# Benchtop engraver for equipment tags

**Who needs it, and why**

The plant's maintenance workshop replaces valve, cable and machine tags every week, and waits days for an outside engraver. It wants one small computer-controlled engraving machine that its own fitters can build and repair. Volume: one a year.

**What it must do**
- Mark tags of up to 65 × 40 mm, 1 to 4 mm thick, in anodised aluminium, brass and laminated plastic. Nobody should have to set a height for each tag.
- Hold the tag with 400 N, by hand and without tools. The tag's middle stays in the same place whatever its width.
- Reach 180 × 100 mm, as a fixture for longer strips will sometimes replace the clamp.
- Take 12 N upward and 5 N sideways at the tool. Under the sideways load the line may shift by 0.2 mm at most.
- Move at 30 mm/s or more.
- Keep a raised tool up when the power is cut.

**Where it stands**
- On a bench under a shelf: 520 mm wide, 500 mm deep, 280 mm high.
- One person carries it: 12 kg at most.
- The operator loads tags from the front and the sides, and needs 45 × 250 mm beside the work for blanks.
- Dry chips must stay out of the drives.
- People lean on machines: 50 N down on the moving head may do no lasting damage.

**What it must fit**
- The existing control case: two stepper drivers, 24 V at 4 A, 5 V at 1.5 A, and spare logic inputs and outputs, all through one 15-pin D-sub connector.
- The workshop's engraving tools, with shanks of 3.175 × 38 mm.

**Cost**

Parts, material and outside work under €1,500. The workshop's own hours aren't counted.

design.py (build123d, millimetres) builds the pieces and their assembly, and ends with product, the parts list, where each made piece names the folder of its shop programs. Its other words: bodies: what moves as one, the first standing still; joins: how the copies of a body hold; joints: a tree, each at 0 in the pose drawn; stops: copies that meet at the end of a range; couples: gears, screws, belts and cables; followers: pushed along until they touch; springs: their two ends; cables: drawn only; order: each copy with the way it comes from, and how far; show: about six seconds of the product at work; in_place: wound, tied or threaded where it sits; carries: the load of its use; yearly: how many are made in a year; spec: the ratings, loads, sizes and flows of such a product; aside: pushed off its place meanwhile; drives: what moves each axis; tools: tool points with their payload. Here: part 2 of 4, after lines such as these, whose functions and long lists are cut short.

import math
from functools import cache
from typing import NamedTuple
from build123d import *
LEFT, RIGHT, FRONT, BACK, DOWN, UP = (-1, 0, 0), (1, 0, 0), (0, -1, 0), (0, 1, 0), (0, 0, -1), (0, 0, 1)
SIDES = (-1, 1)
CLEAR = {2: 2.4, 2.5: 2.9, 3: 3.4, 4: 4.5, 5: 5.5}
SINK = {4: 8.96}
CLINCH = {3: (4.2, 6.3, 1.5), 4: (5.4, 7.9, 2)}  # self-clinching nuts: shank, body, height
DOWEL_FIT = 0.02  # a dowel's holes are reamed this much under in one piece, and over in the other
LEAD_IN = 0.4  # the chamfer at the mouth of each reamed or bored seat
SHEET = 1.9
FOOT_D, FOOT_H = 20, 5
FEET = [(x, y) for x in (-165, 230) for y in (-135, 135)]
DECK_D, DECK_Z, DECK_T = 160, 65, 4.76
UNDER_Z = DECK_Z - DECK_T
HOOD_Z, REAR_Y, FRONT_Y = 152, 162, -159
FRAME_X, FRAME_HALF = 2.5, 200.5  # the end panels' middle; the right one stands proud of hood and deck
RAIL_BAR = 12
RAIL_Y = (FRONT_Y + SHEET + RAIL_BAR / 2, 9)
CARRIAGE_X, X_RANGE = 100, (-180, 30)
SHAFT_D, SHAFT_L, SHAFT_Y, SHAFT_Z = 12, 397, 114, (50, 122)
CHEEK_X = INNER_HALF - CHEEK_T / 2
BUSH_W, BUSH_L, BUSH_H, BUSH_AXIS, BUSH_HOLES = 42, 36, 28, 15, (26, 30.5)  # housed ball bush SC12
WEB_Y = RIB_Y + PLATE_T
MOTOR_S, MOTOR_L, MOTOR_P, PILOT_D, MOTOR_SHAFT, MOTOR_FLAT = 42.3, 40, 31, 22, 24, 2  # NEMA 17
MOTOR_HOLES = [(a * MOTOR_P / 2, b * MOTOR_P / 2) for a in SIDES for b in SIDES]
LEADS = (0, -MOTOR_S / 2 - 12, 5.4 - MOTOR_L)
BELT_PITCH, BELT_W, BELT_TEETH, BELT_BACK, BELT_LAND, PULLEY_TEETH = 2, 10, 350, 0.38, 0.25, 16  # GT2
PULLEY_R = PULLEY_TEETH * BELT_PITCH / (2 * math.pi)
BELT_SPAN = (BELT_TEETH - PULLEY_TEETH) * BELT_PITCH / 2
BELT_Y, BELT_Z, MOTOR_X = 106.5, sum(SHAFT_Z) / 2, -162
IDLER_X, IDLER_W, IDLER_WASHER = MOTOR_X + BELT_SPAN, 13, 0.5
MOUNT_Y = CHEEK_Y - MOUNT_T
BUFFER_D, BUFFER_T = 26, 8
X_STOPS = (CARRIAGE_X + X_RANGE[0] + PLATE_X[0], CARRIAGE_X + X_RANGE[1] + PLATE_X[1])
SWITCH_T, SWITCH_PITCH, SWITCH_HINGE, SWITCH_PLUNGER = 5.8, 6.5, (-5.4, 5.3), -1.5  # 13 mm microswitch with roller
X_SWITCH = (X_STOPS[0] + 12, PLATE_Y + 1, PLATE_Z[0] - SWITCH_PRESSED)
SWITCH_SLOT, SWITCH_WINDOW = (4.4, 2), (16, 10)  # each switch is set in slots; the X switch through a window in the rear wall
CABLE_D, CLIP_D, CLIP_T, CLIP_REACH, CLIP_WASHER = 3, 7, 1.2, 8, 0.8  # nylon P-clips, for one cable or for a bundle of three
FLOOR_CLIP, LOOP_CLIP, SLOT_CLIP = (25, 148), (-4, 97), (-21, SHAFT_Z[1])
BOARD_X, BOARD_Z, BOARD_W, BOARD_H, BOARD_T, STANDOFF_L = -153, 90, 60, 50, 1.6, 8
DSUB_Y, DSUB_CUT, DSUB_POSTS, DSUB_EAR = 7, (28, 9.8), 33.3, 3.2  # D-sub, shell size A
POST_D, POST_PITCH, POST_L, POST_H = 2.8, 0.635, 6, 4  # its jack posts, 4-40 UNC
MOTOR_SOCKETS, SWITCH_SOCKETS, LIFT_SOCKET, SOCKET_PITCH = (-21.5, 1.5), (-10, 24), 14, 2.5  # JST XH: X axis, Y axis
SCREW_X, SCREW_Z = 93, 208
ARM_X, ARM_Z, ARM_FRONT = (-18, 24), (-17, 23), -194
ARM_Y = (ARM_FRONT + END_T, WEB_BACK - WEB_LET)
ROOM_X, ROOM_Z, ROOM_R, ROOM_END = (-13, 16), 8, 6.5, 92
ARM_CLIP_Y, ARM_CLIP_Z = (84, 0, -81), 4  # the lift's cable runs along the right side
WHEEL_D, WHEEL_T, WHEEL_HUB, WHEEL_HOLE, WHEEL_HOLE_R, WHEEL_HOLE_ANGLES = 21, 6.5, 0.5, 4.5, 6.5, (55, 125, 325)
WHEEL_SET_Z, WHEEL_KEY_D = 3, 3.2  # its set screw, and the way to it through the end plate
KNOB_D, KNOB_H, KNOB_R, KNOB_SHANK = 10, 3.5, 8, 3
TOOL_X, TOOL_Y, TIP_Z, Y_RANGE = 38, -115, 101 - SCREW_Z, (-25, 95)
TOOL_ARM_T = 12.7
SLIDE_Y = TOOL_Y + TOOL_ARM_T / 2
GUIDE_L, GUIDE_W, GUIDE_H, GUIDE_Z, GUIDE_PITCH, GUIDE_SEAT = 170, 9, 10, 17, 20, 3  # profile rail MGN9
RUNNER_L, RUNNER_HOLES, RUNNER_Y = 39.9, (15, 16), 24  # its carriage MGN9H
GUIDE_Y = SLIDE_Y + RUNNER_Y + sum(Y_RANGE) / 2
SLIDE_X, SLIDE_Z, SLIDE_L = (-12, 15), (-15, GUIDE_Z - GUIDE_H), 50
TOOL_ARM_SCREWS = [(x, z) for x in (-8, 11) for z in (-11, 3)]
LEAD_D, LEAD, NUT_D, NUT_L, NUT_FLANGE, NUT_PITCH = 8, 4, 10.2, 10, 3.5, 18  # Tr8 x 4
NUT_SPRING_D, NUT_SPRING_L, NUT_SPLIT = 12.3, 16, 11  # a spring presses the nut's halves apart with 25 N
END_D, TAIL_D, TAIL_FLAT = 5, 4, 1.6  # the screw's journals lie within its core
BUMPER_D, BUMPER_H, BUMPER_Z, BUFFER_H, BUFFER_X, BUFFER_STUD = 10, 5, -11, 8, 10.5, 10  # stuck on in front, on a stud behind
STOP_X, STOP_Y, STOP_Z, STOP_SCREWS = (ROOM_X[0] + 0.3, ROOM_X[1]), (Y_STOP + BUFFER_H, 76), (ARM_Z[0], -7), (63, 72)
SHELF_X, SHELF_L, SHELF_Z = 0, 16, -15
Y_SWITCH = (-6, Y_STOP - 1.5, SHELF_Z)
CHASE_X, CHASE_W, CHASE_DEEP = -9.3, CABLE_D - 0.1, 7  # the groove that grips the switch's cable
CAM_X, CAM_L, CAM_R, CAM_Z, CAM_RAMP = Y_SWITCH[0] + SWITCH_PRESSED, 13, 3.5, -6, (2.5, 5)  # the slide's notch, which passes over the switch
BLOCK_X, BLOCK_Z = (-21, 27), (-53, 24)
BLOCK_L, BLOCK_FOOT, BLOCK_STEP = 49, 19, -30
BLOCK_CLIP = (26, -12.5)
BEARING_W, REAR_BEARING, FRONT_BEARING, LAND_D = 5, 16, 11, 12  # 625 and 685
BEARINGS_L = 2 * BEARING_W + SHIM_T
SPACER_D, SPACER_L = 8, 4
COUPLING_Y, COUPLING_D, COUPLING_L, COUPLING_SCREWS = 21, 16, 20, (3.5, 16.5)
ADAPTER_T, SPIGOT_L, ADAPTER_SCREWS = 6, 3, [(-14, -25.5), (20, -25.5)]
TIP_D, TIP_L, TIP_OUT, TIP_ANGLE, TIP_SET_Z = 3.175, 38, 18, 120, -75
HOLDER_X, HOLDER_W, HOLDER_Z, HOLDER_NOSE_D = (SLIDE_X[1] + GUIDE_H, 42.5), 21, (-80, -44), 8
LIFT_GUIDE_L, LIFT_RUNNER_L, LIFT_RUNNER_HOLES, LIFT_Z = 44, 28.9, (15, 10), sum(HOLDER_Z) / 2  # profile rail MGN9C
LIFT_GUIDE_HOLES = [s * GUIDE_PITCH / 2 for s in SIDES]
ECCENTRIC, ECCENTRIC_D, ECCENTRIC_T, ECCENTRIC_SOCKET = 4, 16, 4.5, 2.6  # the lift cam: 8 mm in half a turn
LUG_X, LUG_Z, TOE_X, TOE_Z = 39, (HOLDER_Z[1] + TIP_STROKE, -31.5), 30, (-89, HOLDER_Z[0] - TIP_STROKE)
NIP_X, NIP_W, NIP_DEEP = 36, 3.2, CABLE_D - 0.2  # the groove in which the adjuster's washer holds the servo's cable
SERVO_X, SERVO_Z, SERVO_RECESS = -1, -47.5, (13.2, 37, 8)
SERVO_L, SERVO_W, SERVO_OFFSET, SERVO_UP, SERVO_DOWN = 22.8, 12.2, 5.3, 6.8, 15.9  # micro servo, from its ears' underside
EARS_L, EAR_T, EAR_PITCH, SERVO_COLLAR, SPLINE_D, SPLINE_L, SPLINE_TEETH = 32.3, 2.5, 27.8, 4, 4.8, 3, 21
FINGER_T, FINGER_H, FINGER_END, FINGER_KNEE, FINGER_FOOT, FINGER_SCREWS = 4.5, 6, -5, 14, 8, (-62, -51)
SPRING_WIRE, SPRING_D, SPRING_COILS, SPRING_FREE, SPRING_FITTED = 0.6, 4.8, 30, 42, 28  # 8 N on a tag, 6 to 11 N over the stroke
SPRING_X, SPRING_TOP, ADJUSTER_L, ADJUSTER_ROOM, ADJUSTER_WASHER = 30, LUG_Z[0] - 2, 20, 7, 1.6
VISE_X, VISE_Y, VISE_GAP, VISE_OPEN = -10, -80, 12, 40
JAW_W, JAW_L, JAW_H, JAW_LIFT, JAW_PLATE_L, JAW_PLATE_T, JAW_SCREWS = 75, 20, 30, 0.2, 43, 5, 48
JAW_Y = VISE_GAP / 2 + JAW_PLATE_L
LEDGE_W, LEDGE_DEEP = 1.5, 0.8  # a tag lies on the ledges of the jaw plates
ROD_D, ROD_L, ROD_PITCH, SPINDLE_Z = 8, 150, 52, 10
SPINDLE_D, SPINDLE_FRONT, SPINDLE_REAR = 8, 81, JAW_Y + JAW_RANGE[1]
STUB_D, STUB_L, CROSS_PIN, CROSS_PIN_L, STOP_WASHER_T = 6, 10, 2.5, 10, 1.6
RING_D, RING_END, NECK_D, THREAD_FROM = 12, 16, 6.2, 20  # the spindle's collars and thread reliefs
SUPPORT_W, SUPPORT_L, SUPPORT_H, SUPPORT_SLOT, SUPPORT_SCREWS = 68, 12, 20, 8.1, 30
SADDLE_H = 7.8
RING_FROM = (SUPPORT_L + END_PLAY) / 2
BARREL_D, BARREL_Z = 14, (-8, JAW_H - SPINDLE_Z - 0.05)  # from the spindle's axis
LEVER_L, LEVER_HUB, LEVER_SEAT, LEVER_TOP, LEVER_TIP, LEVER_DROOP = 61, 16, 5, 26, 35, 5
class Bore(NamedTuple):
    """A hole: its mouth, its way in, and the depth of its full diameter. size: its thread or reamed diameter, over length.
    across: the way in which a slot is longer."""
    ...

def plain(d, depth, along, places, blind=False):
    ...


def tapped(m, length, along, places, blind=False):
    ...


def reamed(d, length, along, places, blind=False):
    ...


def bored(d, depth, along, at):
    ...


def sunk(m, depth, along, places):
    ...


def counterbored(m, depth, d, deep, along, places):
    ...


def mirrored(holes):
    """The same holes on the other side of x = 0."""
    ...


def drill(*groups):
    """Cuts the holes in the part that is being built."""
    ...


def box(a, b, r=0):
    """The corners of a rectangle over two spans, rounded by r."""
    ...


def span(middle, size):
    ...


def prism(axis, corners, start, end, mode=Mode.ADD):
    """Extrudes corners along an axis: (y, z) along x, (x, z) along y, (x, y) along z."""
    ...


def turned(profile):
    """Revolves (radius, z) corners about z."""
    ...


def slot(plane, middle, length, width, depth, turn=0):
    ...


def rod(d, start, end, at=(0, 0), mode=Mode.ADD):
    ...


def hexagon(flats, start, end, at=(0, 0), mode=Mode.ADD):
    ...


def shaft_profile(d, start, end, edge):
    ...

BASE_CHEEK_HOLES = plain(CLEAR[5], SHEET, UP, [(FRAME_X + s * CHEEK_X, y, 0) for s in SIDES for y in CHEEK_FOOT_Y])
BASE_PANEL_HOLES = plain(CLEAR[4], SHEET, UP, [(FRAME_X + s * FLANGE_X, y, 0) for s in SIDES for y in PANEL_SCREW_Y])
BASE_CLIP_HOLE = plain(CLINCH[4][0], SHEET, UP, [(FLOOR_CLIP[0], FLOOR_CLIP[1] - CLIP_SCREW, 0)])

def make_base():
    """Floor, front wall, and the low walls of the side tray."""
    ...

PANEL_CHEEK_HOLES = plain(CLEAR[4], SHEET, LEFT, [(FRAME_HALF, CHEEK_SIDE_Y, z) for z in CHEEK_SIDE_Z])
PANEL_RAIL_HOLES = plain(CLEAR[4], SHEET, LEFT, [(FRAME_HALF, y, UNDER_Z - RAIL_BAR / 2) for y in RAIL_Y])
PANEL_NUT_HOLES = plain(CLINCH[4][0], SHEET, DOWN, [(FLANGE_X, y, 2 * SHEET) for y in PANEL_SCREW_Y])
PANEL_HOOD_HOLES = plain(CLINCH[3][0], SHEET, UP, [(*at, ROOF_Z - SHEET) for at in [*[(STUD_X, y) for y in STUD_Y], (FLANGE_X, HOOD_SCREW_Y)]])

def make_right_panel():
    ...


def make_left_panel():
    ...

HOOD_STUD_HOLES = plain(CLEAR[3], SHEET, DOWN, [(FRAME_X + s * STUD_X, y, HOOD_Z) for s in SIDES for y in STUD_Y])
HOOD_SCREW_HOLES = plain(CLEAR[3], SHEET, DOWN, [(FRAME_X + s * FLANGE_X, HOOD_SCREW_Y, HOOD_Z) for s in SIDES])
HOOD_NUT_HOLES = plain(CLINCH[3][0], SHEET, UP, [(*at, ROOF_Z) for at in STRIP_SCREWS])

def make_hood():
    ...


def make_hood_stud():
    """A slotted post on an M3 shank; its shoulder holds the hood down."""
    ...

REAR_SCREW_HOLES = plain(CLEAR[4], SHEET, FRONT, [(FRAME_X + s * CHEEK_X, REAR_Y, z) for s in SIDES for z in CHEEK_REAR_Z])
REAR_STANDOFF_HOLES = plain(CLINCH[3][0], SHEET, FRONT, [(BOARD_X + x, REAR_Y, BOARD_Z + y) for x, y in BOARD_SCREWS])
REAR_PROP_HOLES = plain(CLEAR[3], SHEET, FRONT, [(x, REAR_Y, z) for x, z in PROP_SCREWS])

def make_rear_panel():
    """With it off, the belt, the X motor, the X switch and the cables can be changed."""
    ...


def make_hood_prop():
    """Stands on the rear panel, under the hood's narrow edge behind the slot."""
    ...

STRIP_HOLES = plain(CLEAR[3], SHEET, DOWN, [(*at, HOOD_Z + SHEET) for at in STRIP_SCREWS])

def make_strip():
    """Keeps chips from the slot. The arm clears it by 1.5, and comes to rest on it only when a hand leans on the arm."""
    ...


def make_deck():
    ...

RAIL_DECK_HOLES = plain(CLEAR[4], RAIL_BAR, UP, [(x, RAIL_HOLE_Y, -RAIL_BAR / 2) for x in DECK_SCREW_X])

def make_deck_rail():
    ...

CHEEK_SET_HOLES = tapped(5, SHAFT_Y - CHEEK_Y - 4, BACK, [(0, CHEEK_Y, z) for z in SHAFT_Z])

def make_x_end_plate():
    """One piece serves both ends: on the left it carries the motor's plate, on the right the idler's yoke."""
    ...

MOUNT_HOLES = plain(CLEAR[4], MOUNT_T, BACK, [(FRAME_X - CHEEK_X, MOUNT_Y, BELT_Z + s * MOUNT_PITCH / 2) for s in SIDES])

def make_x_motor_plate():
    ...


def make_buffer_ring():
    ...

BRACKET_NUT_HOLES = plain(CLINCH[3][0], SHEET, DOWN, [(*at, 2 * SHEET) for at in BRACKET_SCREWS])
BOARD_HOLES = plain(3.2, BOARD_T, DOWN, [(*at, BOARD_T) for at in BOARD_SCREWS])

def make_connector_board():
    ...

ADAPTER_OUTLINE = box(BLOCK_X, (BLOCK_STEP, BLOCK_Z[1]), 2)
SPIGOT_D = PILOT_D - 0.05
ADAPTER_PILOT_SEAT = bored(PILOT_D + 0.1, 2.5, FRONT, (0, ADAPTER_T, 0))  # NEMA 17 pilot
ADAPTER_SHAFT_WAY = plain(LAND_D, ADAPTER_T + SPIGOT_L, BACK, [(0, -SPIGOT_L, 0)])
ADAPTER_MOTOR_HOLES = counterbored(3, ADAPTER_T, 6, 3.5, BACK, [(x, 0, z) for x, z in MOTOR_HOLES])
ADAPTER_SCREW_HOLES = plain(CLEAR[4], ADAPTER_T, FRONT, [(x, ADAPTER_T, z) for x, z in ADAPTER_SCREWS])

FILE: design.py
def make_y_motor_plate():
    with BuildPart() as plate:
        prism("y", ADAPTER_OUTLINE, 0, ADAPTER_T)
        with Locations(Plane.XZ):
            Cylinder(SPIGOT_D / 2, SPIGOT_L, align=(Align.CENTER, Align.CENTER, Align.MIN))
        chamfer(plate.edges().group_by(Axis.Y)[0], LEAD_IN)
        drill(ADAPTER_PILOT_SEAT, ADAPTER_SHAFT_WAY, ADAPTER_MOTOR_HOLES, ADAPTER_SCREW_HOLES)
    return plate.part


SPACER_BORE = END_D + 0.1


def make_bearing_spacer():
    with BuildPart() as spacer:
        rod(SPACER_D, 0, SPACER_L)
        rod(SPACER_BORE, 0, SPACER_L, mode=Mode.SUBTRACT)
    return spacer.part


WHEEL_HUB_D, WHEEL_BORE = 6.8, END_D + 0.01
WHEEL_PROFILE = [(0, -WHEEL_HUB), (WHEEL_HUB_D / 2, -WHEEL_HUB), (WHEEL_HUB_D / 2, 0)] + shaft_profile(WHEEL_D, 0, WHEEL_T, 0.5)[1:]
WHEEL_HOLES = (plain(WHEEL_HOLE, WHEEL_T, DOWN, [(WHEEL_HOLE_R * math.cos(a), WHEEL_HOLE_R * math.sin(a), WHEEL_T) for a in map(math.radians, WHEEL_HOLE_ANGLES)])
               + reamed(KNOB_SHANK, WHEEL_T, DOWN, [(-KNOB_R, 0, WHEEL_T)]))
WHEEL_SET_HOLE = tapped(3, WHEEL_D / 2 - 1, BACK, [(0, -WHEEL_D / 2, WHEEL_SET_Z)])


def make_end_wheel():
    """A thumb wheel that winds the Y screw by hand."""
    with BuildPart() as wheel:
        turned(WHEEL_PROFILE)
        rod(WHEEL_BORE, -WHEEL_HUB, WHEEL_T, mode=Mode.SUBTRACT)
        drill(WHEEL_HOLES, WHEEL_SET_HOLE)
    return wheel.part


KNOB_REACH, KNOB_FIT = 6, KNOB_SHANK - 0.04  # the shank is set in retaining compound
KNOB_PROFILE = shaft_profile(KNOB_FIT, -KNOB_REACH, 0, 0.3)[:3] + [(KNOB_FIT / 2, 0), (KNOB_D / 2, 0)] + shaft_profile(KNOB_D, 0, KNOB_H, 0.5)[3:]


def make_wheel_knob():
    with BuildPart() as knob:
        turned(KNOB_PROFILE)
    return knob.part


SHELF_Y = (STOP_Y[0] - SHELF_L, STOP_Y[0])
STOP_OUTLINE = [(STOP_X[0], SHELF_Y[0], 1), (SHELF_X, SHELF_Y[0], 1), (SHELF_X, STOP_Y[0], ROOM_R), (STOP_X[1], STOP_Y[0]), (STOP_X[1], STOP_Y[1]), (STOP_X[0], STOP_Y[1])]
STOP_SLOTS = [(Y_SWITCH[0], Y_SWITCH[1] + s * SWITCH_PITCH / 2) for s in SIDES]
STOP_BUFFER_HOLE = tapped(4, BUFFER_STUD + 1, BACK, [(BUFFER_X, STOP_Y[0], BUMPER_Z)], blind=True)
STOP_SIDE_HOLES = tapped(3, 9, LEFT, [(STOP_X[1], y, BUMPER_Z) for y in STOP_SCREWS], blind=True)


def make_y_stop_block():
    """Carries the rear bumper, and on its shelf the Y switch, which is set from below, 1.2 left or right, until the slide presses it 0.3 past its click."""
    with BuildPart() as block:
        prism("z", STOP_OUTLINE, *STOP_Z)
        prism("z", box(STOP_X, SHELF_Y), SHELF_Z, STOP_Z[1], Mode.SUBTRACT)
        prism("z", box(span(CHASE_X, CHASE_W), STOP_Y), STOP_Z[1] - CHASE_DEEP, STOP_Z[1], Mode.SUBTRACT)
        for at in STOP_SLOTS:
            slot(Plane.XY.offset(STOP_Z[0]), at, *SWITCH_SLOT, SHELF_Z - STOP_Z[0])
        drill(STOP_BUFFER_HOLE, STOP_SIDE_HOLES)
    return block.part


# The slide's and the tool arm's y counts from the face between them.
SLIDE_RUNNER_HOLES = counterbored(3, SLIDE_Z[1] - SLIDE_Z[0], 6, 8.5, UP, [(a * RUNNER_HOLES[0] / 2, RUNNER_Y + b * RUNNER_HOLES[1] / 2, SLIDE_Z[0]) for a in SIDES for b in SIDES])
SLIDE_FRONT_HOLES = tapped(3, 9, BACK, [(x, 0, z) for x, z in TOOL_ARM_SCREWS], blind=True) + plain(LEAD_D + 1, SLIDE_L - NUT_L, BACK, [(0, 0, 0)])
SLIDE_REAR_HOLES = (tapped(3, 8, FRONT, [(s * NUT_PITCH / 2, SLIDE_L, 0) for s in SIDES], blind=True)
                    + plain(NUT_D + 0.2, NUT_L + 0.5, FRONT, [(0, SLIDE_L, 0)], blind=True))
CAM_NOTCH = [(CAM_X + CAM_RAMP[0], SLIDE_L), (CAM_X, SLIDE_L - CAM_RAMP[1]), (CAM_X, SLIDE_L - CAM_L, CAM_R), (SLIDE_X[0], SLIDE_L - CAM_L), (SLIDE_X[0], SLIDE_L)]


def make_y_slide():
    """The notch's wall trips the home switch 2.5 before the bumper, and runs on past it while the bumper gives."""
    with BuildPart() as slide:
        prism("z", box(SLIDE_X, (0, SLIDE_L)), *SLIDE_Z)
        prism("z", CAM_NOTCH, SLIDE_Z[0], CAM_Z, Mode.SUBTRACT)
        drill(SLIDE_RUNNER_HOLES, SLIDE_REAR_HOLES, SLIDE_FRONT_HOLES)
    return slide.part


# ================================================================ tool lift
TOOL_ARM_SCREW_HOLES = plain(CLEAR[3], TOOL_ARM_T, BACK, [(x, -TOOL_ARM_T, z) for x, z in TOOL_ARM_SCREWS])
TOOL_ARM_SCREW_WAY = plain(LEAD_D + 1, TOOL_ARM_T, FRONT, [(0, 0, 0)])
SERVO_MIDDLE = SERVO_Z + SERVO_OFFSET
SERVO_WINDOW = box(span(SERVO_X, SERVO_W + 0.5), span(SERVO_MIDDLE, SERVO_L + 0.5), 0.5)
SERVO_POCKET = box(span(SERVO_X, SERVO_RECESS[0]), span(SERVO_MIDDLE, SERVO_RECESS[1]), 3)
TOOL_ARM_SERVO_HOLES = tapped(2, TOOL_ARM_T - SERVO_RECESS[2], FRONT, [(SERVO_X, -SERVO_RECESS[2], z) for z in span(SERVO_MIDDLE, EAR_PITCH)])
TOOL_ARM_GUIDE_HOLES = tapped(3, 6, LEFT, [(SLIDE_X[1], -TOOL_ARM_T / 2, LIFT_Z + z) for z in LIFT_GUIDE_HOLES], blind=True)
TOOL_ARM_ADJUSTER_HOLE = tapped(6, LUG_Z[1] - LUG_Z[0], DOWN, [(SPRING_X, -TOOL_ARM_T / 2, LUG_Z[1])])


def tool_arm_outline(stock=0):
    """The tool arm as (x, z); stock is left on the rail's seat and on both stops."""
    left, right = SLIDE_X
    seat, toe, lug = right + stock, TOE_Z[1] + stock, LUG_Z[0] - stock
    return [(left, SLIDE_Z[1], 1), (left, -64, 10), (6, TOE_Z[0], 4), (TOE_X, TOE_Z[0], 1), (TOE_X, toe), (seat, toe), (seat, lug), (LUG_X, lug),
            (LUG_X, LUG_Z[1]), (right, LUG_Z[1], 3), (right, SLIDE_Z[1], 1)]


def make_tool_arm():
    """Carries the servo in its window and the lift's rail on its right edge, between the lug and the toe that stop the holder."""
    with BuildPart() as arm:
        prism("y", tool_arm_outline(), -TOOL_ARM_T, 0)
        prism("y", SERVO_WINDOW, -TOOL_ARM_T, 0, Mode.SUBTRACT)
        prism("y", SERVO_POCKET, -SERVO_RECESS[2], 0, Mode.SUBTRACT)
        prism("y", box(span(NIP_X, NIP_W), (LUG_Z[1] - NIP_DEEP, LUG_Z[1])), -TOOL_ARM_T, 0, Mode.SUBTRACT)
        drill(TOOL_ARM_SCREW_HOLES, TOOL_ARM_SCREW_WAY, TOOL_ARM_SERVO_HOLES, TOOL_ARM_GUIDE_HOLES, TOOL_ARM_ADJUSTER_HOLE)
    return arm.part


# The holder's and the finger's y counts from the tip's axis.
HOLDER_END, SPRING_FOOT = TIP_Z + TIP_OUT, SPRING_TOP - SPRING_FITTED
HOLDER_RUNNER_HOLES = plain(CLEAR[3], HOLDER_X[1] - HOLDER_X[0], LEFT,
                            [(HOLDER_X[1], y, z) for y in span(0, LIFT_RUNNER_HOLES[0]) for z in span(LIFT_Z, LIFT_RUNNER_HOLES[1])])
HOLDER_TIP_HOLE = reamed(TIP_D + 0.015, TIP_L - TIP_OUT, UP, [(TOOL_X, 0, HOLDER_END)], blind=True)  # for a 1/8 inch shank
HOLDER_SPRING_HOLES = [hole for d, depth in ((ADJUSTER_ROOM, ADJUSTER_ROOM), (SPRING_D + 0.3, HOLDER_Z[1] - SPRING_FOOT))
                       for hole in plain(d, depth, DOWN, [(SPRING_X, 0, HOLDER_Z[1])])]
HOLDER_FRONT_HOLES = (tapped(3, 6.5, BACK, [(TOOL_X, -HOLDER_W / 2, z) for z in FINGER_SCREWS], blind=True)
                      + tapped(3, HOLDER_W / 2 - 1, BACK, [(TOOL_X, -HOLDER_W / 2, TIP_SET_Z)]))


def make_tool_holder():
    """The diamond is pushed home from below and clamped by one set screw."""
    with BuildPart() as holder:
        prism("z", box(HOLDER_X, span(0, HOLDER_W)), *HOLDER_Z)
        rod(HOLDER_NOSE_D, HOLDER_END, HOLDER_Z[0], (TOOL_X, 0))
        chamfer(holder.edges().group_by(Axis.Z)[0], LEAD_IN)
        drill(HOLDER_RUNNER_HOLES, HOLDER_TIP_HOLE, HOLDER_SPRING_HOLES, HOLDER_FRONT_HOLES)
    return holder.part


FINGER_X, FINGER_Z, FINGER_FRONT = span(TOOL_X, FINGER_FOOT), SERVO_Z + ECCENTRIC_D / 2, -HOLDER_W / 2 - FINGER_T
FINGER_OUTLINE = [*[(x, FINGER_SCREWS[0] - FINGER_FOOT / 2, 1) for x in FINGER_X], (FINGER_X[1], FINGER_SCREWS[1] + FINGER_FOOT / 2, 2), (FINGER_KNEE + 2, FINGER_Z + FINGER_H, 4),
                  (FINGER_END, FINGER_Z + FINGER_H, 1), (FINGER_END, FINGER_Z, 1), (FINGER_KNEE, FINGER_Z, 6), (FINGER_X[0], FINGER_SCREWS[1] - 1, 6)]
FINGER_HOLES = plain(CLEAR[3], FINGER_T, BACK, [(TOOL_X, FINGER_FRONT, z) for z in FINGER_SCREWS])


def make_lift_finger():
    """Lies on the cam. When the tip meets the work the cam turns on clear of it, so that the spring alone sets the force.
    It is set in its holes: the screws are tightened with the cam fully up, the finger on it, and a 0.5 feeler between holder and lug."""
    with BuildPart() as finger:
        prism("y", FINGER_OUTLINE, FINGER_FRONT, -HOLDER_W / 2)
        drill(FINGER_HOLES)
    return finger.part


ECCENTRIC_PROFILE = shaft_profile(ECCENTRIC_D, 0, ECCENTRIC_T, 0.3)
ECCENTRIC_HOLE = counterbored(2, ECCENTRIC_T, SPLINE_D - 0.1, ECCENTRIC_SOCKET, UP, [(0, -ECCENTRIC, 0)])  # the servo's 21-tooth spline bites into it


def make_lift_cam():
    """Fully up it stands on dead centre, so that the tip stays lifted without current."""
    with BuildPart() as cam:
        turned(ECCENTRIC_PROFILE)
        drill(ECCENTRIC_HOLE)
    return cam.part


def make_tip_spring():
    with BuildPart() as spring:
        rod(SPRING_D, 0, SPRING_FITTED)
        rod(SPRING_D - 2 * SPRING_WIRE, 0, SPRING_FITTED, mode=Mode.SUBTRACT)
    return spring.part


# ================================================================ vise; a jaw's y counts inward from its outer face
JAW_OUTLINE = box(span(0, JAW_W), (JAW_LIFT, JAW_H))
JAW_SLIDE_HOLES = reamed(ROD_D + 0.03, JAW_L, BACK, [(s * ROD_PITCH / 2, 0, SPINDLE_Z) for s in SIDES]) + plain(SPINDLE_D + 1, JAW_L, BACK, [(0, 0, SPINDLE_Z)])
JAW_TOP_HOLES = tapped(4, 9, DOWN, [(s * JAW_SCREWS / 2, JAW_L / 2, JAW_H) for s in SIDES], blind=True)
JAW_NUT_SEAT = bored(BARREL_D, JAW_H - SPINDLE_Z - BARREL_Z[0], DOWN, (0, JAW_L / 2, JAW_H))
JAW_PLATE_OUTLINE = box(span(0, JAW_W), (0, JAW_PLATE_L), 0.5)
JAW_PLATE_HOLES = sunk(4, JAW_PLATE_T, DOWN, [(s * JAW_SCREWS / 2, JAW_L / 2, JAW_H + JAW_PLATE_T) for s in SIDES])


def make_jaw():
    with BuildPart() as jaw:
        prism("y", JAW_OUTLINE, 0, JAW_L)
        drill(JAW_NUT_SEAT, JAW_SLIDE_HOLES, JAW_TOP_HOLES)
    return jaw.part


def make_jaw_plate():
    with BuildPart() as plate:
        prism("z", JAW_PLATE_OUTLINE, JAW_H, JAW_H + JAW_PLATE_T)
        prism("z", box(span(0, JAW_W), (JAW_PLATE_L - LEDGE_W, JAW_PLATE_L)), JAW_H + JAW_PLATE_T - LEDGE_DEEP, JAW_H + JAW_PLATE_T, Mode.SUBTRACT)
        drill(JAW_PLATE_HOLES)
    return plate.part


BARREL_PROFILE = shaft_profile(BARREL_D - 0.04, *BARREL_Z, 0.5)
BARREL_HOLE = tapped(SPINDLE_D, BARREL_D, BACK, [(0, -BARREL_D / 2, 0)])


def make_jaw_nut():
    """A barrel nut, shut in between its seat's floor and the jaw plate, so that it bears the spindle; the front one is tapped left-handed."""
    with BuildPart() as nut:
        turned(BARREL_PROFILE)
        drill(BARREL_HOLE)
    return nut.part


SUPPORT_OUTLINE = [(-SUPPORT_W / 2, 0), (SUPPORT_W / 2, 0), (SUPPORT_W / 2, SUPPORT_H, 2), (-SUPPORT_W / 2, SUPPORT_H, 2)]
SUPPORT_ROD_HOLES = reamed(ROD_D, SUPPORT_L, BACK, [(s * ROD_PITCH / 2, -SUPPORT_L / 2, SPINDLE_Z) for s in SIDES])
SUPPORT_SET_HOLES = tapped(4, SUPPORT_H - SPINDLE_Z - 2, DOWN, [(s * ROD_PITCH / 2, 0, SUPPORT_H) for s in SIDES])
SUPPORT_FOOT_HOLES = tapped(5, 13, UP, [(s * SUPPORT_SCREWS / 2, 0, 0) for s in SIDES], blind=True)


def make_vise_support():
    """Straddles the spindle between its collars, and holds the rods."""
    with BuildPart() as support:
        prism("y", SUPPORT_OUTLINE, *span(0, SUPPORT_L))
        slot(Plane.XZ.offset(-SUPPORT_L / 2), (0, 0), 2 * SPINDLE_Z + SUPPORT_SLOT, SUPPORT_SLOT, SUPPORT_L, 90)
        drill(SUPPORT_ROD_HOLES, SUPPORT_SET_HOLES, SUPPORT_FOOT_HOLES)
    return support.part


SADDLE_OUTLINE = box(span(0, SUPPORT_SLOT - 0.1), (0, SADDLE_H))
SADDLE_BED = plain(SUPPORT_SLOT, SUPPORT_L, BACK, [(0, -SUPPORT_L / 2, SPINDLE_Z)])


def make_spindle_saddle():
    """The lower half of the spindle's bearing: it stands on the deck in the support's slot, between the collars."""
    with BuildPart() as saddle:
        prism("y", SADDLE_OUTLINE, *span(0, SUPPORT_L))
        drill(SADDLE_BED)
    return saddle.part


STUB_FIT = STUB_D - 0.02
THREAD_EDGE = (SPINDLE_D - STUB_FIT) / 2
SPINDLE_PIN_HOLE = reamed(2 - DOWEL_FIT, STUB_D, BACK, [(0, -STUB_D / 2, -SPINDLE_FRONT - CROSS_PIN)])
SPINDLE_END_HOLE = tapped(4, 9, DOWN, [(0, 0, SPINDLE_REAR)], blind=True)


def spindle_half(end):
    """From the journal outward: collar, relief and thread."""
    r = SPINDLE_D / 2
    return [(r, RING_FROM), (RING_D / 2, RING_FROM), (RING_D / 2, RING_END), (NECK_D / 2, RING_END), (NECK_D / 2, THREAD_FROM), (r, THREAD_FROM), (r, end - THREAD_EDGE), (r - THREAD_EDGE, end)]


STUB_PROFILE = shaft_profile(STUB_FIT, -SPINDLE_FRONT - STUB_L, 0, 0.4)[:3]


def make_vise_spindle():
    """M8, left-handed toward the lever and right-handed behind, so that a clockwise turn closes the vise."""
    with BuildPart() as spindle:
        turned(STUB_PROFILE + [(r, -z) for r, z in spindle_half(SPINDLE_FRONT)[::-1]] + spindle_half(SPINDLE_REAR) + [(0, SPINDLE_REAR)])
        drill(SPINDLE_PIN_HOLE, SPINDLE_END_HOLE)
    return spindle.part


# ================================================================ bought parts
def shank(d, length):
    edge = 0.12 * d
    return [(0, -length), (d / 2 - edge, -length), (d / 2, edge - length)]


@cache
def make_cap_screw(d, length):  # ISO 4762
    head, key = {1.6: (3, 1.5), 2: (3.8, 1.5), 3: (5.5, 2.5), 4: (7, 3), 5: (8.5, 4)}[d]
    with BuildPart() as screw:
        turned(shank(d, length) + [(d / 2, 0), (head / 2, 0)] + shaft_profile(head, 0, d, 0.1 * d)[3:])
        hexagon(key, 0.45 * d, d, mode=Mode.SUBTRACT)
    return screw.part


@cache
def make_button_screw(d, length):  # ISO 7380
    head, key = 1.9 * d, {3: 2, 4: 2.5, 5: 3}[d]
    with BuildPart() as screw:
        turned(shank(d, length) + [(d / 2, 0), (head / 2, 0), (head / 2, 0.08 * d), (0.38 * head, 0.42 * d, 0.6 * d), (0.2 * head, 0.55 * d), (0, 0.55 * d)])
        hexagon(key, 0.22 * d, d, mode=Mode.SUBTRACT)
    return screw.part


@cache
def make_sunk_screw(d, length):  # ISO 10642
    with BuildPart() as screw:
        turned(shank(d, length) + [(d / 2, (d - SINK[d]) / 2), (SINK[d] / 2, 0), (0, 0)])
        hexagon({4: 2.5}[d], -0.44 * d, 0, mode=Mode.SUBTRACT)
    return screw.part


@cache
def make_pan_screw(d, length):  # ISO 7045
    with BuildPart() as screw:
        turned(shank(d, length) + [(d / 2, 0), (d, 0), (d, 0.84 * d, 0.45 * d), (0, 0.84 * d)])
        with Locations((0, 0, 0.84 * d)):
            Box(d, 0.2 * d, d, mode=Mode.SUBTRACT)
            Box(0.2 * d, d, d, mode=Mode.SUBTRACT)
    return screw.part


@cache
def make_set_screw(d, length):  # ISO 4026
    with BuildPart() as screw:
        turned(shank(d, length) + [(d / 2, 0), (0, 0)])
        hexagon(d / 2, -0.39 * length, 0, mode=Mode.SUBTRACT)
    return screw.part


def make_lock_nut():  # ISO 7040, M5
    with BuildPart() as nut:
        hexagon(8, 0, 4.7)
        rod(7.5, 4.7, 6.2)
        rod(5, 0, 6.2, mode=Mode.SUBTRACT)
    return nut.part


def make_thin_nut():  # ISO 4035, M6
    with BuildPart() as nut:
        hexagon(10, 0, 3)
        rod(6, 0, 3, mode=Mode.SUBTRACT)
    return nut.part


@cache
def make_clinch_nut(d):
    neck, body, height = CLINCH[d]
    with BuildPart() as nut:
        turned([(d / 2, -0.9), (neck / 2, -0.9), (neck / 2, 0), (body / 2, 0), (body / 2, height), (d / 2, height)])
    return nut.part


@cache
def make_ring(bore, outside, length):
    """Washers, spacers, standoffs and the rings of bearings."""
    with BuildPart() as ring:
        rod(outside, 0, length)
        rod(bore, 0, length, mode=Mode.SUBTRACT)
    return ring.part


@cache
def make_pin(d, length):
    """Dowels and ground shafts."""
    with BuildPart() as pin:
        turned(shaft_profile(d, 0, length, min(0.1 * d, 0.6)))
    return pin.part


@cache
def make_rubber_foot(d, height):
    with BuildPart() as foot:
        turned([(0, -height), (0.44 * d, -height, 1), (d / 2, 0), (0, 0)])
    return foot.part


def make_buffer_stud():
    with BuildPart() as stud:
        turned(shaft_profile(4, -1, BUFFER_STUD, 0.4))
        rod(BUMPER_D - 2, -1.5, 0)
    return stud.part


def make_buffer_rubber():
    with BuildPart() as rubber:
        turned([(0, -BUFFER_H), (0.42 * BUMPER_D, -BUFFER_H, 0.6), (BUMPER_D / 2, 0), (0, 0)])
        rod(BUMPER_D - 2, -1.5, 0, mode=Mode.SUBTRACT)
    return rubber.part


BUSH_TAPS = [(a * BUSH_HOLES[1] / 2, b * BUSH_HOLES[0] / 2) for a in SIDES for b in SIDES]


@cache
def make_bush_block():
    with BuildPart() as block:
        half = [(BUSH_W / 2, 0), (BUSH_W / 2, 24), (9.45, 24), (7.35, BUSH_H)]
        prism("y", half + [(-x, z) for x, z in half[::-1]], *span(0, BUSH_L))
        for s in SIDES:
            drill(plain(21, 3, (0, -s, 0), [(0, s * BUSH_L / 2, BUSH_AXIS)]), plain(17.4, 3.6, (0, -s, 0), [(0, s * BUSH_L / 2, BUSH_AXIS)]))
        drill(plain(SHAFT_D + 0.04, BUSH_L, BACK, [(0, -BUSH_L / 2, BUSH_AXIS)]), [Bore((x, y, 0), UP, 4.3, BUSH_H, "tap", 5, 12) for x, y in BUSH_TAPS])
    return block.part


def motor_section(start, end):
    with BuildPart() as body:
        prism("z", box(span(0, MOTOR_S), span(0, MOTOR_S)), start, end)
        chamfer(body.edges().filter_by(Axis.Z), 4.5)
    return body.part


@cache
def make_motor_caps():
    with BuildPart() as caps:
        add(motor_section(-8, 0))
        add(motor_section(-MOTOR_L, 9 - MOTOR_L))
        rod(PILOT_D, 0, 2)
        rod(END_D + 0.2, -7, 2, mode=Mode.SUBTRACT)
        for at in MOTOR_HOLES:
            rod(3, -4.5, 0, at, Mode.SUBTRACT)
            rod(5.6, -MOTOR_L, 1.2 - MOTOR_L, at, Mode.SUBTRACT)
        with Locations((0, -MOTOR_S / 2, LEADS[2])):
            Box(6.3, 4, 2.7, mode=Mode.SUBTRACT)
    return caps.part


@cache
def make_motor_stator():
    return motor_section(9 - MOTOR_L, -8)


@cache
def make_motor_shaft():
    with BuildPart() as shaft:
        turned(shaft_profile(END_D, -6.8, MOTOR_SHAFT, 0.3))
        prism("z", box(span(0, END_D), (MOTOR_FLAT, END_D)), MOTOR_SHAFT - 15, MOTOR_SHAFT, Mode.SUBTRACT)
    return shaft.part


@cache
def make_motor_leads():
    with BuildPart() as leads:
        with Locations(*[Location((1.26 * k, LEADS[1] + 7, LEADS[2]), (90, 0, 0)) for k in (-1.5, -0.5, 0.5, 1.5)]):
            Cylinder(0.6, 14)
    return leads.part


def pulley_teeth(z):
    r = PULLEY_R - BELT_LAND
    with BuildSketch(Plane.XY.offset(z)) as teeth:
        Circle(r)
        with PolarLocations(r, PULLEY_TEETH):
            RectangleRounded(1.5, 1.3, 0.5, mode=Mode.SUBTRACT)
    return teeth.sketch


PULLEY_HUB, PULLEY_D, PULLEY_FACE = 6, 13, BELT_W + 1
PULLEY_L = PULLEY_FACE + 2 + PULLEY_HUB
PULLEY_SET_Z = PULLEY_L - PULLEY_HUB / 2
PULLEY_SCREWS = [(RIGHT, END_D / 2), (BACK, MOTOR_FLAT)]  # one bears on the shaft's flat


def make_pulley():
    """Its hub points away from the motor, so that the belt pulls close to the bearing."""
    with BuildPart() as pulley:
        rod(PULLEY_D, 0, 1)
        extrude(pulley_teeth(1), amount=PULLEY_FACE)
        rod(PULLEY_D, 1 + PULLEY_FACE, PULLEY_L)
        rod(END_D, 0, PULLEY_L, mode=Mode.SUBTRACT)
        for way, _ in PULLEY_SCREWS:
            drill(plain(3, PULLEY_D, way, [(0, 0, PULLEY_SET_Z)]))
    return pulley.part


def make_idler_wheel():
    with BuildPart() as wheel:
        extrude(pulley_teeth(-PULLEY_FACE / 2), amount=PULLEY_FACE)
        for s in SIDES:
            rod(PULLEY_D, s * PULLEY_FACE / 2, s * (IDLER_W / 2 - 0.3))
        rod(4.8, *span(0, IDLER_W), mode=Mode.SUBTRACT)
    return wheel.part


def belt_point(s, h):
    """The point s along the belt from the top of the motor's pulley, and h outside its pitch line."""
    lap, s = divmod(s, BELT_TEETH * BELT_PITCH / 2)
    turn = max(s - BELT_SPAN, 0) / PULLEY_R
    x, y = min(s, BELT_SPAN) + (PULLEY_R + h) * math.sin(turn), (PULLEY_R + h) * math.cos(turn)
    return (BELT_SPAN - x, -y) if lap else (x, y)


def make_belt():
    tooth = [(-0.65, 0), (-0.35, 0.7), (0.35, 0.7), (0.65, 0)]
    with BuildPart() as belt:
        with BuildSketch():
            with Locations((BELT_SPAN / 2, 0)):
                SlotCenterToCenter(BELT_SPAN, 2 * (PULLEY_R + BELT_BACK))
            Polygon(*[belt_point((k + 0.5) * BELT_PITCH + s, -BELT_LAND - h) for k in range(BELT_TEETH) for s, h in tooth][::-1], align=None, mode=Mode.SUBTRACT)
        extrude(amount=BELT_W / 2, both=True)
    return belt.part


def guide_section(play):
    w, n = GUIDE_W / 2 + play, 3.7 + play
    half = [(w, -play), (w, 2.9), (n, 3.8), (n, 4.4), (w, 5.2), (w, 6.5 + play)]
    return half + [(-x, z) for x, z in half[::-1]]


def make_guide_rail(length, holes):
    with BuildPart() as rail:
        prism("y", guide_section(0), *span(0, length))
        drill([Bore((0, y, 6.5), DOWN, 3.5, 6.5, "counterbore", 6, 6.5 - GUIDE_SEAT) for y in holes])
    return rail.part


RUNNER_TAPS, LIFT_RUNNER_TAPS = ([(x, y) for x in span(0, across) for y in span(0, along)] for across, along in (RUNNER_HOLES, LIFT_RUNNER_HOLES))


def make_guide_carriage(length, taps):
    with BuildPart() as runner:
        prism("y", box(span(0, 20), (2, GUIDE_H)), *span(0, length - 10))
        prism("y", box(span(0, 19.4), (2, GUIDE_H - 0.4)), *span(0, length))
        prism("y", guide_section(0.15), *span(0, length), Mode.SUBTRACT)
        for at in taps:
            rod(3, GUIDE_H - 3, GUIDE_H, at, Mode.SUBTRACT)
    return runner.part


LEAD_FROM, LEAD_NOSE = ARM_Y[0] + BEARING_W, ARM_Y[0] - WHEEL_HUB - WHEEL_T
LOCK_THREAD = (ARM_Y[1] + BEARINGS_L + 2, ARM_Y[1] + COUPLING_Y - 0.5)
LEAD_TAIL = ARM_Y[1] + COUPLING_Y + 9

def make_lead_screw():
    """Bought cut to length, with the ends for a 5 mm fixed and a 5 mm floating support machined by its seller."""
    with BuildPart() as screw:
        turned(shaft_profile(END_D, LEAD_NOSE, LOCK_THREAD[1], 0.3))
        turned(shaft_profile(TAIL_D, ARM_Y[1], LEAD_TAIL, 0.3))
        rod(LEAD_D, LEAD_FROM, ARM_Y[1])
        prism("z", box(span(0, TAIL_D), (-TAIL_D, -TAIL_FLAT)), LEAD_TAIL - 8, LEAD_TAIL, Mode.SUBTRACT)
    return screw.part


NUT_DOG, NUT_TAIL = 4, NUT_FLANGE + NUT_SPRING_L + 2


def make_lead_nut():
    """The fixed half of the anti-backlash nut; its slot takes the dogs of the other half."""
    with BuildPart() as nut:
        rod(24, 0, NUT_FLANGE)
        Box(24, NUT_D + 0.3, 2 * NUT_FLANGE, mode=Mode.INTERSECT)
        rod(NUT_D, -NUT_L, NUT_SPLIT - 1)
        prism("z", box(span(0, NUT_DOG), span(0, NUT_D)), NUT_SPLIT - 1 - NUT_DOG, NUT_SPLIT, Mode.SUBTRACT)
        rod(LEAD_D, -NUT_L, NUT_SPLIT, mode=Mode.SUBTRACT)
        for s in SIDES:
            rod(3.5, 0, NUT_FLANGE, (s * NUT_PITCH / 2, 0), Mode.SUBTRACT)
    return nut.part


def make_nut_follower():
    with BuildPart() as follower:
        rod(NUT_D, NUT_SPLIT - NUT_DOG, NUT_SPLIT)
        prism("z", box(span(0, NUT_DOG - 0.1), span(0, NUT_D)), NUT_SPLIT - NUT_DOG, NUT_SPLIT, Mode.INTERSECT)
        rod(NUT_D, NUT_SPLIT, NUT_TAIL)
        rod(NUT_SPRING_D, NUT_FLANGE + NUT_SPRING_L, NUT_TAIL)
        rod(LEAD_D, 0, NUT_TAIL, mode=Mode.SUBTRACT)
    return follower.part


def make_coupling():
    with BuildPart() as coupling:
        turned(shaft_profile(COUPLING_D, 0, COUPLING_L, 0.4))
        rod(TAIL_D, 0, COUPLING_L, mode=Mode.SUBTRACT)
        rod(END_D, COUPLING_L / 2, COUPLING_L, mode=Mode.SUBTRACT)
        for z, s in zip((7.5, 9, 10.5, 12), SIDES * 2):  # the flexing cuts
            prism("z", box((-s * 3.5, s * COUPLING_D), span(0, COUPLING_D + 1)), z, z + 0.5, Mode.SUBTRACT)
        drill(plain(3, COUPLING_D, FRONT, [(0, 0, z) for z in COUPLING_SCREWS]))
    return coupling.part


def make_diamond_tip():
    with BuildPart() as tip:
        turned([(0, 0), (TIP_D / 2, TIP_D / 2 / math.tan(math.radians(TIP_ANGLE / 2))), (TIP_D / 2, TIP_L), (0, TIP_L)])
    return tip.part


SPLINE_TOP = SERVO_UP + SERVO_COLLAR + SPLINE_L
SERVO_LEAD, SERVO_LEAD_L = (SERVO_L / 2 - SERVO_OFFSET - 1.4, 0, 4 - SERVO_DOWN), 11.2  # where the lead starts, just inside the case


def make_servo_case():
    with BuildPart() as case:
        prism("z", box(span(-SERVO_OFFSET, SERVO_L), span(0, SERVO_W), 0.6), -SERVO_DOWN, SERVO_UP)
        prism("z", box(span(-SERVO_OFFSET, EARS_L), span(0, SERVO_W), 1), 0, EAR_T)
        for d, x in ((11.6, 0), (5.6, -6.6)):
            rod(d, SERVO_UP, SERVO_UP + SERVO_COLLAR, (x, 0))
        rod(SPLINE_D + 0.4, SPLINE_TOP - SPLINE_L - 2, SPLINE_TOP, mode=Mode.SUBTRACT)
        for x in span(-SERVO_OFFSET, EAR_PITCH):
            rod(2, 0, EAR_T, (x, 0), Mode.SUBTRACT)
        with Locations(SERVO_LEAD):
            Box(3, 3.9, 1.7, align=(Align.MIN, Align.CENTER, Align.CENTER), mode=Mode.SUBTRACT)
    return case.part


def make_servo_output():
    with BuildPart() as output:
        rod(SPLINE_D, SPLINE_TOP - SPLINE_L - 2, SPLINE_TOP)
        with Locations((0, 0, SPLINE_TOP - ECCENTRIC_SOCKET / 2)):
            with PolarLocations(SPLINE_D / 2, SPLINE_TEETH):
                Box(0.5, 0.3, ECCENTRIC_SOCKET, mode=Mode.SUBTRACT)
        rod(2, SPLINE_TOP - 4, SPLINE_TOP, mode=Mode.SUBTRACT)
    return output.part


def make_servo_lead():
    with BuildPart() as lead:
        with Locations(*[Location((SERVO_LEAD[0] + SERVO_LEAD_L / 2, 1.08 * k, SERVO_LEAD[2]), (0, 90, 0)) for k in (-1, 0, 1)]):
            Cylinder(0.55, SERVO_LEAD_L)
    return lead.part


@cache
def make_switch_case():
    with BuildPart() as case:
        prism("z", box(span(0, 12.8), (-1.5, 5), 0.4), 0, SWITCH_T)
        for s in SIDES:
            rod(2, 0, SWITCH_T, (s * SWITCH_PITCH / 2, 0), Mode.SUBTRACT)
        prism("z", box(span(SWITCH_PLUNGER, 2.5), (2.2, 5)), *span(SWITCH_T / 2, 1.7), Mode.SUBTRACT)
        rod(1.3, *span(SWITCH_T / 2, 3.4), SWITCH_HINGE, Mode.SUBTRACT)
    return case.part


@cache
def make_switch_lever():
    with BuildPart() as lever:
        with Locations(Location((*SWITCH_HINGE, SWITCH_T / 2), (0, 0, 12.5))):
            Cylinder(0.6, 3.2)
            with Locations((5.4, 0)):
                Box(10.8, 0.3, 3.2)
            with Locations((10.8, 2, 1.45), (10.8, 2, -1.45)):
                Box(2, 4.3, 0.3)
            with Locations((10.8, 3.4)):
                Cylinder(2.4, 2.6)
                Cylinder(0.6, 3.6)
        with Locations(Location((SWITCH_PLUNGER, 5.03, SWITCH_T / 2), (90, 0, 0))):
            Cylinder(0.8, 2.06)
    return lever.part


@cache
def make_switch_terminals():
    with BuildPart() as terminals:
        with Locations((0, -3.25, SWITCH_T / 2)):
            with GridLocations(5.08, 0, 3, 1):
                Box(0.5, 3.5, 1.2)
    return terminals.part


@cache
def make_cable_clip(d):
    axis, screw = d / 2 + CLIP_T, d / 2 + CLIP_REACH
    with BuildPart() as clip:
        with BuildSketch(Plane.XZ):
            with Locations((0, axis)):
                Circle(axis)
            Rectangle(screw + 5, 2 * CLIP_T, align=Align.MIN)
            with Locations((0, axis)):
                Circle(d / 2, mode=Mode.SUBTRACT)
        extrude(amount=5, both=True)
        rod(4.4, 0, 2 * CLIP_T, (screw, 0), Mode.SUBTRACT)
    return clip.part


DSUB_SEAT = STANDOFF_L - SHEET


def make_dsub_plug():
    """Stands on the board at z = 0; the jack posts draw its flange against the rear panel."""
    seat = DSUB_SEAT
    shell = lambda wall: [(-13.3 + wall, 4.2 - wall, 2.5 - wall), (-11.8 + wall, wall - 4.2, 2.5 - wall), (11.8 - wall, wall - 4.2, 2.5 - wall), (13.3 - wall, 4.2 - wall, 2.5 - wall)]
    with BuildPart() as plug:
        prism("z", box(span(0, 38), span(0, 10.5), 1), 0, seat)
        prism("z", box(span(0, 39.1), span(0, 12.5), 1), seat - 0.8, seat)
        prism("z", shell(0), seat, seat + 6)
        prism("z", shell(0.4), seat, seat + 6, Mode.SUBTRACT)
        for count, y in ((8, 1.42), (7, -1.42)):
            with Locations((0, y, seat + 2.5)):
                with GridLocations(2.77, 0, count, 1):
                    Cylinder(0.5, 5)
        for s in SIDES:
            rod(POST_D, 1, seat, (s * DSUB_POSTS / 2, 0), Mode.SUBTRACT)
    return plug.part


@cache
def make_jack_post():
    with BuildPart() as post:
        turned(shank(POST_D, POST_L) + [(POST_D / 2, 0), (0, 0)])
        hexagon(4.75, 0, POST_H)
        rod(POST_D, 1, POST_H, mode=Mode.SUBTRACT)
    return post.part


def plug_body(poles, mode=Mode.ADD, grip=0):
    """A crimp housing with its two key ribs, from the socket's mouth at y = 0. The socket's walls grip it."""
    width = (poles - 1) * SOCKET_PITCH + 3.2
    prism("y", box(span(0, width - grip), (0.8 + grip, 4.9)), -2.5, 5.5, mode)
    for s in SIDES:
        prism("y", box(span(s * (width / 2 - 1), 0.8), (4.9, 5.5)), -2.5, 5.5, mode)


@cache
def make_socket(poles):
    with BuildPart() as socket:
        prism("y", box(span(0, (poles - 1) * SOCKET_PITCH + 4.9), (0, 6.1)), 0, 11.5)
        plug_body(poles, Mode.SUBTRACT, 0.04)
    return socket.part


@cache
def make_plug(poles):
    with BuildPart() as plug:
        plug_body(poles)
    return plug.part


INSERT_D = 12


def make_lever_insert():
    with BuildPart() as insert:
        rod(INSERT_D, 0, LEVER_SEAT)
        rod(10, LEVER_SEAT, 15)
        rod(4, 15, 21)
        rod(7.5, 21, LEVER_TOP - 1)
        hexagon(3, 22.5, LEVER_TOP, mode=Mode.SUBTRACT)
        rod(STUB_D, 0, STUB_L + 1, mode=Mode.SUBTRACT)
        drill(plain(2, INSERT_D, BACK, [(0, -INSERT_D / 2, CROSS_PIN)]))
    return insert.part


def make_lever_handle():
    with BuildPart() as handle:
        for x, z, width, thick in ((0, 19, 11, 11), (LEVER_L, LEVER_TIP, 8, 4.5)):
            with BuildSketch(Plane((x, 0, z), x_dir=BACK, z_dir=RIGHT)):
                RectangleRounded(width, thick, 1.8)
        loft()
        prism("y", [(LEVER_L - 14, LEVER_TIP - 8, 0.5), (LEVER_L + 1.5, LEVER_TIP - 4, 2), (LEVER_L + 0.5, LEVER_TIP + 2.6, 2), (LEVER_L - 15, LEVER_TIP - 2)], -4.5, 4.5)
        turned([(0, LEVER_SEAT), (LEVER_HUB / 2 - 1, LEVER_SEAT), (LEVER_HUB / 2, 12, 20), (LEVER_HUB / 2 - 0.5, LEVER_TOP, 2.5), (0, LEVER_TOP)])
        for d, start, end in ((10.1, LEVER_SEAT, 15.5), (4.2, 15, 21), (7.8, 17, LEVER_TOP)):
            rod(d, start, end, mode=Mode.SUBTRACT)
    return handle.part


# ================================================================ places
def facing(at, z_dir, x_dir=None):
    return Location(Plane(at, x_dir=x_dir, z_dir=z_dir))


def seats(frame, holes):
    """Where a screw's head, or a clinch nut's body, bears at each hole."""
    return [frame * facing(Vector(h.at) + Vector(h.along) * (h.length if h.kind == "counterbore" else 0), -Vector(h.along)) for h in holes]


def point(frame, x=0, y=0, z=0):
    return [round(v, 3) for v in (frame * Pos(x, y, z)).position]


HOUSING = Pos(0, 0, FOOT_H)
FRAME = HOUSING * Pos(FRAME_X, 0, 0)
RAILS = [FRAME * Pos(0, y, UNDER_Z - RAIL_BAR / 2) for y in RAIL_Y]
CHEEKS = [FRAME * Pos(s * CHEEK_X, 0, 0) for s in SIDES]
CARRIAGE = HOUSING * Pos(CARRIAGE_X, 0, 0)
X_MOTOR = HOUSING * facing((MOTOR_X, MOUNT_Y, BELT_Z), BACK, LEFT)
MESH = Rot(0, 0, 180 / PULLEY_TEETH)  # half a tooth
PULLEY = X_MOTOR * MESH * Pos(0, 0, BELT_Y - MOUNT_Y - 1 - PULLEY_FACE / 2)
IDLER = HOUSING * facing((IDLER_X, BELT_Y, BELT_Z), BACK, RIGHT)
YOKE = HOUSING * Pos(IDLER_X, BELT_Y, BELT_Z)
SWITCH_X = HOUSING * facing(X_SWITCH, BACK, LEFT)
CLIPS = [HOUSING * facing((*FLOOR_CLIP, SHEET), UP, FRONT), *[CARRIAGE * facing((x, WEB_Y, z), BACK, way) for (x, z), way in ((LOOP_CLIP, DOWN), (SLOT_CLIP, LEFT))]]
BOARD = HOUSING * facing((BOARD_X, REAR_Y - STANDOFF_L, BOARD_Z), FRONT, RIGHT)
DSUB = BOARD * facing((0, DSUB_Y, 0), DOWN, RIGHT)
SOCKETS = {poles: [BOARD * Pos(x, -BOARD_H / 2, BOARD_T) for x in places] for poles, places in ((4, MOTOR_SOCKETS), (2, SWITCH_SOCKETS), (3, [LIFT_SOCKET]))}
ARM = HOUSING * Pos(SCREW_X, 0, SCREW_Z)
SCREW = ARM * facing((0, 0, 0), BACK, RIGHT)
BLOCK = ARM * Pos(0, ARM_Y[1], 0)
MOTOR_CLIP = BLOCK * facing((BLOCK_X[0], *BLOCK_CLIP), LEFT, DOWN)
ARM_CLIPS = [ARM * facing((ARM_X[1], y, ARM_CLIP_Z), RIGHT, DOWN) for y in ARM_CLIP_Y]
CLIP_EYES = [at * Pos(d / 2 + CLIP_REACH, 0, 2 * CLIP_T) for clips, d in ((CLIPS, CLIP_D), ([MOTOR_CLIP, *ARM_CLIPS], CABLE_D)) for at in clips]
ADAPTER = BLOCK * Pos(0, BLOCK_L, 0)
Y_MOTOR = ADAPTER * facing((0, ADAPTER_T, 0), FRONT, RIGHT)
WHEEL = ARM * facing((0, ARM_Y[0] - WHEEL_HUB, 0), FRONT, RIGHT)
GUIDE = ARM * facing((0, GUIDE_Y, GUIDE_Z), DOWN, LEFT)
SWITCH_Y = ARM * facing(Y_SWITCH, UP, FRONT)
REAR_BUMPER = ARM * facing((BUFFER_X, STOP_Y[0], BUMPER_Z), BACK)
SLIDE = ARM * Pos(0, SLIDE_Y, 0)
NUT = SLIDE * facing((0, SLIDE_L, 0), BACK, RIGHT)
SERVO = SLIDE * facing((SERVO_X, EAR_T - SERVO_RECESS[2], SERVO_Z), FRONT, DOWN)
LIFT_CAM = SERVO * Pos(0, ECCENTRIC, SPLINE_TOP - ECCENTRIC_SOCKET)
TOOL = ARM * Pos(0, TOOL_Y, 0)
LIFT_GUIDE = TOOL * facing((SLIDE_X[1], 0, LIFT_Z), RIGHT, BACK)
SPRING = TOOL * Pos(SPRING_X, 0, SPRING_FOOT)
LUG = TOOL * Pos(SPRING_X, 0, LUG_Z[1])
TIP = TOOL * Pos(TOOL_X, 0, TIP_Z)
VISE = HOUSING * Pos(VISE_X, VISE_Y, DECK_Z)
JAWS = [VISE * Rot(0, 0, turn) * Pos(0, -JAW_Y, 0) for turn in (0, 180)]
SPINDLE = VISE * facing((0, 0, SPINDLE_Z), BACK, RIGHT) * Rot(0, 0, -LEVER_DROOP)
LEVER = SPINDLE * facing((0, 0, -SPINDLE_FRONT), DOWN, LEFT)


def both_panels(holes):
    """The seats on the left end panel, then on the right one."""
    return seats(FRAME, mirrored(holes) + holes)


if __name__ == "__main__":
    assembly = Compound(children=[
        HOUSING * make_base(),  # Base-1
        *[HOUSING * Pos(*at) * make_rubber_foot(FOOT_D, FOOT_H) for at in FEET],  # Foot
        FRAME * make_left_panel(),  # Left panel-1
        FRAME * make_right_panel(),  # Right panel-1
        *[at * make_clinch_nut(4) for at in both_panels(PANEL_NUT_HOLES) + seats(HOUSING, BASE_CLIP_HOLE)],  # Clinch nut M4
        *[at * make_clinch_nut(3) for at in both_panels(PANEL_HOOD_HOLES) + seats(HOUSING, HOOD_NUT_HOLES + BRACKET_NUT_HOLES)],  # Clinch nut M3
        *[at * make_button_screw(4, 6) for at in seats(HOUSING, BASE_PANEL_HOLES)],  # Floor screw
        *[at * make_button_screw(4, 10) for at in both_panels(PANEL_CHEEK_HOLES + PANEL_RAIL_HOLES) + seats(HOUSING, REAR_SCREW_HOLES)],  # Panel screw
        *[at * make_deck_rail() for at in RAILS],  # Deck rail
        HOUSING * make_deck(),  # Deck-1
        *[at * make_cap_screw(4, 16) for rail in RAILS for at in seats(rail, RAIL_DECK_HOLES)],  # Deck screw
        HOUSING * make_hood(),  # Hood-1
        *[at * make_hood_stud() for at in seats(HOUSING, HOOD_STUD_HOLES)],  # Hood stud
        *[at * make_button_screw(3, 6) for at in seats(HOUSING, HOOD_SCREW_HOLES + STRIP_HOLES)],  # Hood screw
        HOUSING * make_strip(),  # Strip-1
        HOUSING * make_rear_panel(),  # Rear panel-1
        HOUSING * make_hood_prop(),  # Hood prop-1
        *[at * make_button_screw(3, 6) for at in seats(HOUSING, REAR_PROP_HOLES)],  # Prop screw
        *[HOUSING * facing(h.at, FRONT) * make_ring(3, CLINCH[3][0], STANDOFF_L) for h in REAR_STANDOFF_HOLES],  # Standoff
        BOARD * make_connector_board(),  # Connector board-1
        *[at * make_button_screw(3, 6) for at in seats(BOARD, BOARD_HOLES)],  # Board screw
        DSUB * make_dsub_plug(),  # Control connector-1
        *[DSUB * Pos(s * DSUB_POSTS / 2, 0, STANDOFF_L) * make_jack_post() for s in SIDES],  # Jack post
        *[at * make_socket(4) for at in SOCKETS[4]],  # Motor socket
        *[at * make_socket(2) for at in SOCKETS[2]],  # Switch socket
        *[at * make_plug(4) for at in SOCKETS[4]],  # Motor plug
        *[at * make_plug(2) for at in SOCKETS[2]],  # Switch plug
        SOCKETS[3][0] * make_socket(3),  # Lift socket-1
        SOCKETS[3][0] * make_plug(3),  # Lift plug-1
        *[at * make_cable_clip(CLIP_D) for at in CLIPS],  # Cable clip
        MOTOR_CLIP * make_cable_clip(CABLE_D),  # Motor cable clip-1
        *[at * make_cable_clip(CABLE_D) for at in ARM_CLIPS],  # Lift cable clip
        *[at * make_ring(4.3, 9, CLIP_WASHER) for at in CLIP_EYES],  # Clip washer
        *[at * Pos(0, 0, CLIP_WASHER) * make_button_screw(4, 8) for at in CLIP_EYES],  # Clip screw

        *[at * make_x_end_plate() for at in CHEEKS],  # X end plate
        *[at * make_button_screw(5, 12) for at in seats(HOUSING, BASE_CHEEK_HOLES)],  # End plate screw
        *[FRAME * facing((-SHAFT_L / 2, SHAFT_Y, z), RIGHT) * make_pin(SHAFT_D, SHAFT_L) for z in SHAFT_Z],  # X shaft
        *[at * make_set_screw(5, 8) for cheek in CHEEKS for at in seats(cheek, CHEEK_SET_HOLES)],  # Shaft set screw
        *[HOUSING * facing((x, SHAFT_Y, SHAFT_Z[1]), RIGHT) * make_buffer_ring() for x in (X_STOPS[0] - BUFFER_T, X_STOPS[1])],  # Buffer ring
        HOUSING * make_x_motor_plate(),  # X motor plate-1
        *[at * make_cap_screw(4, 12) for at in seats(HOUSING, MOUNT_HOLES)],  # Mount screw
        *[at * make_motor_caps() for at in (X_MOTOR, Y_MOTOR)],  # Motor caps
        *[at * make_motor_stator() for at in (X_MOTOR, Y_MOTOR)],  # Motor stator
        *[at * make_motor_leads() for at in (X_MOTOR, Y_MOTOR)],  # Motor leads
        *[at * make_motor_shaft() for at in (X_MOTOR * MESH, Y_MOTOR)],  # Motor shaft
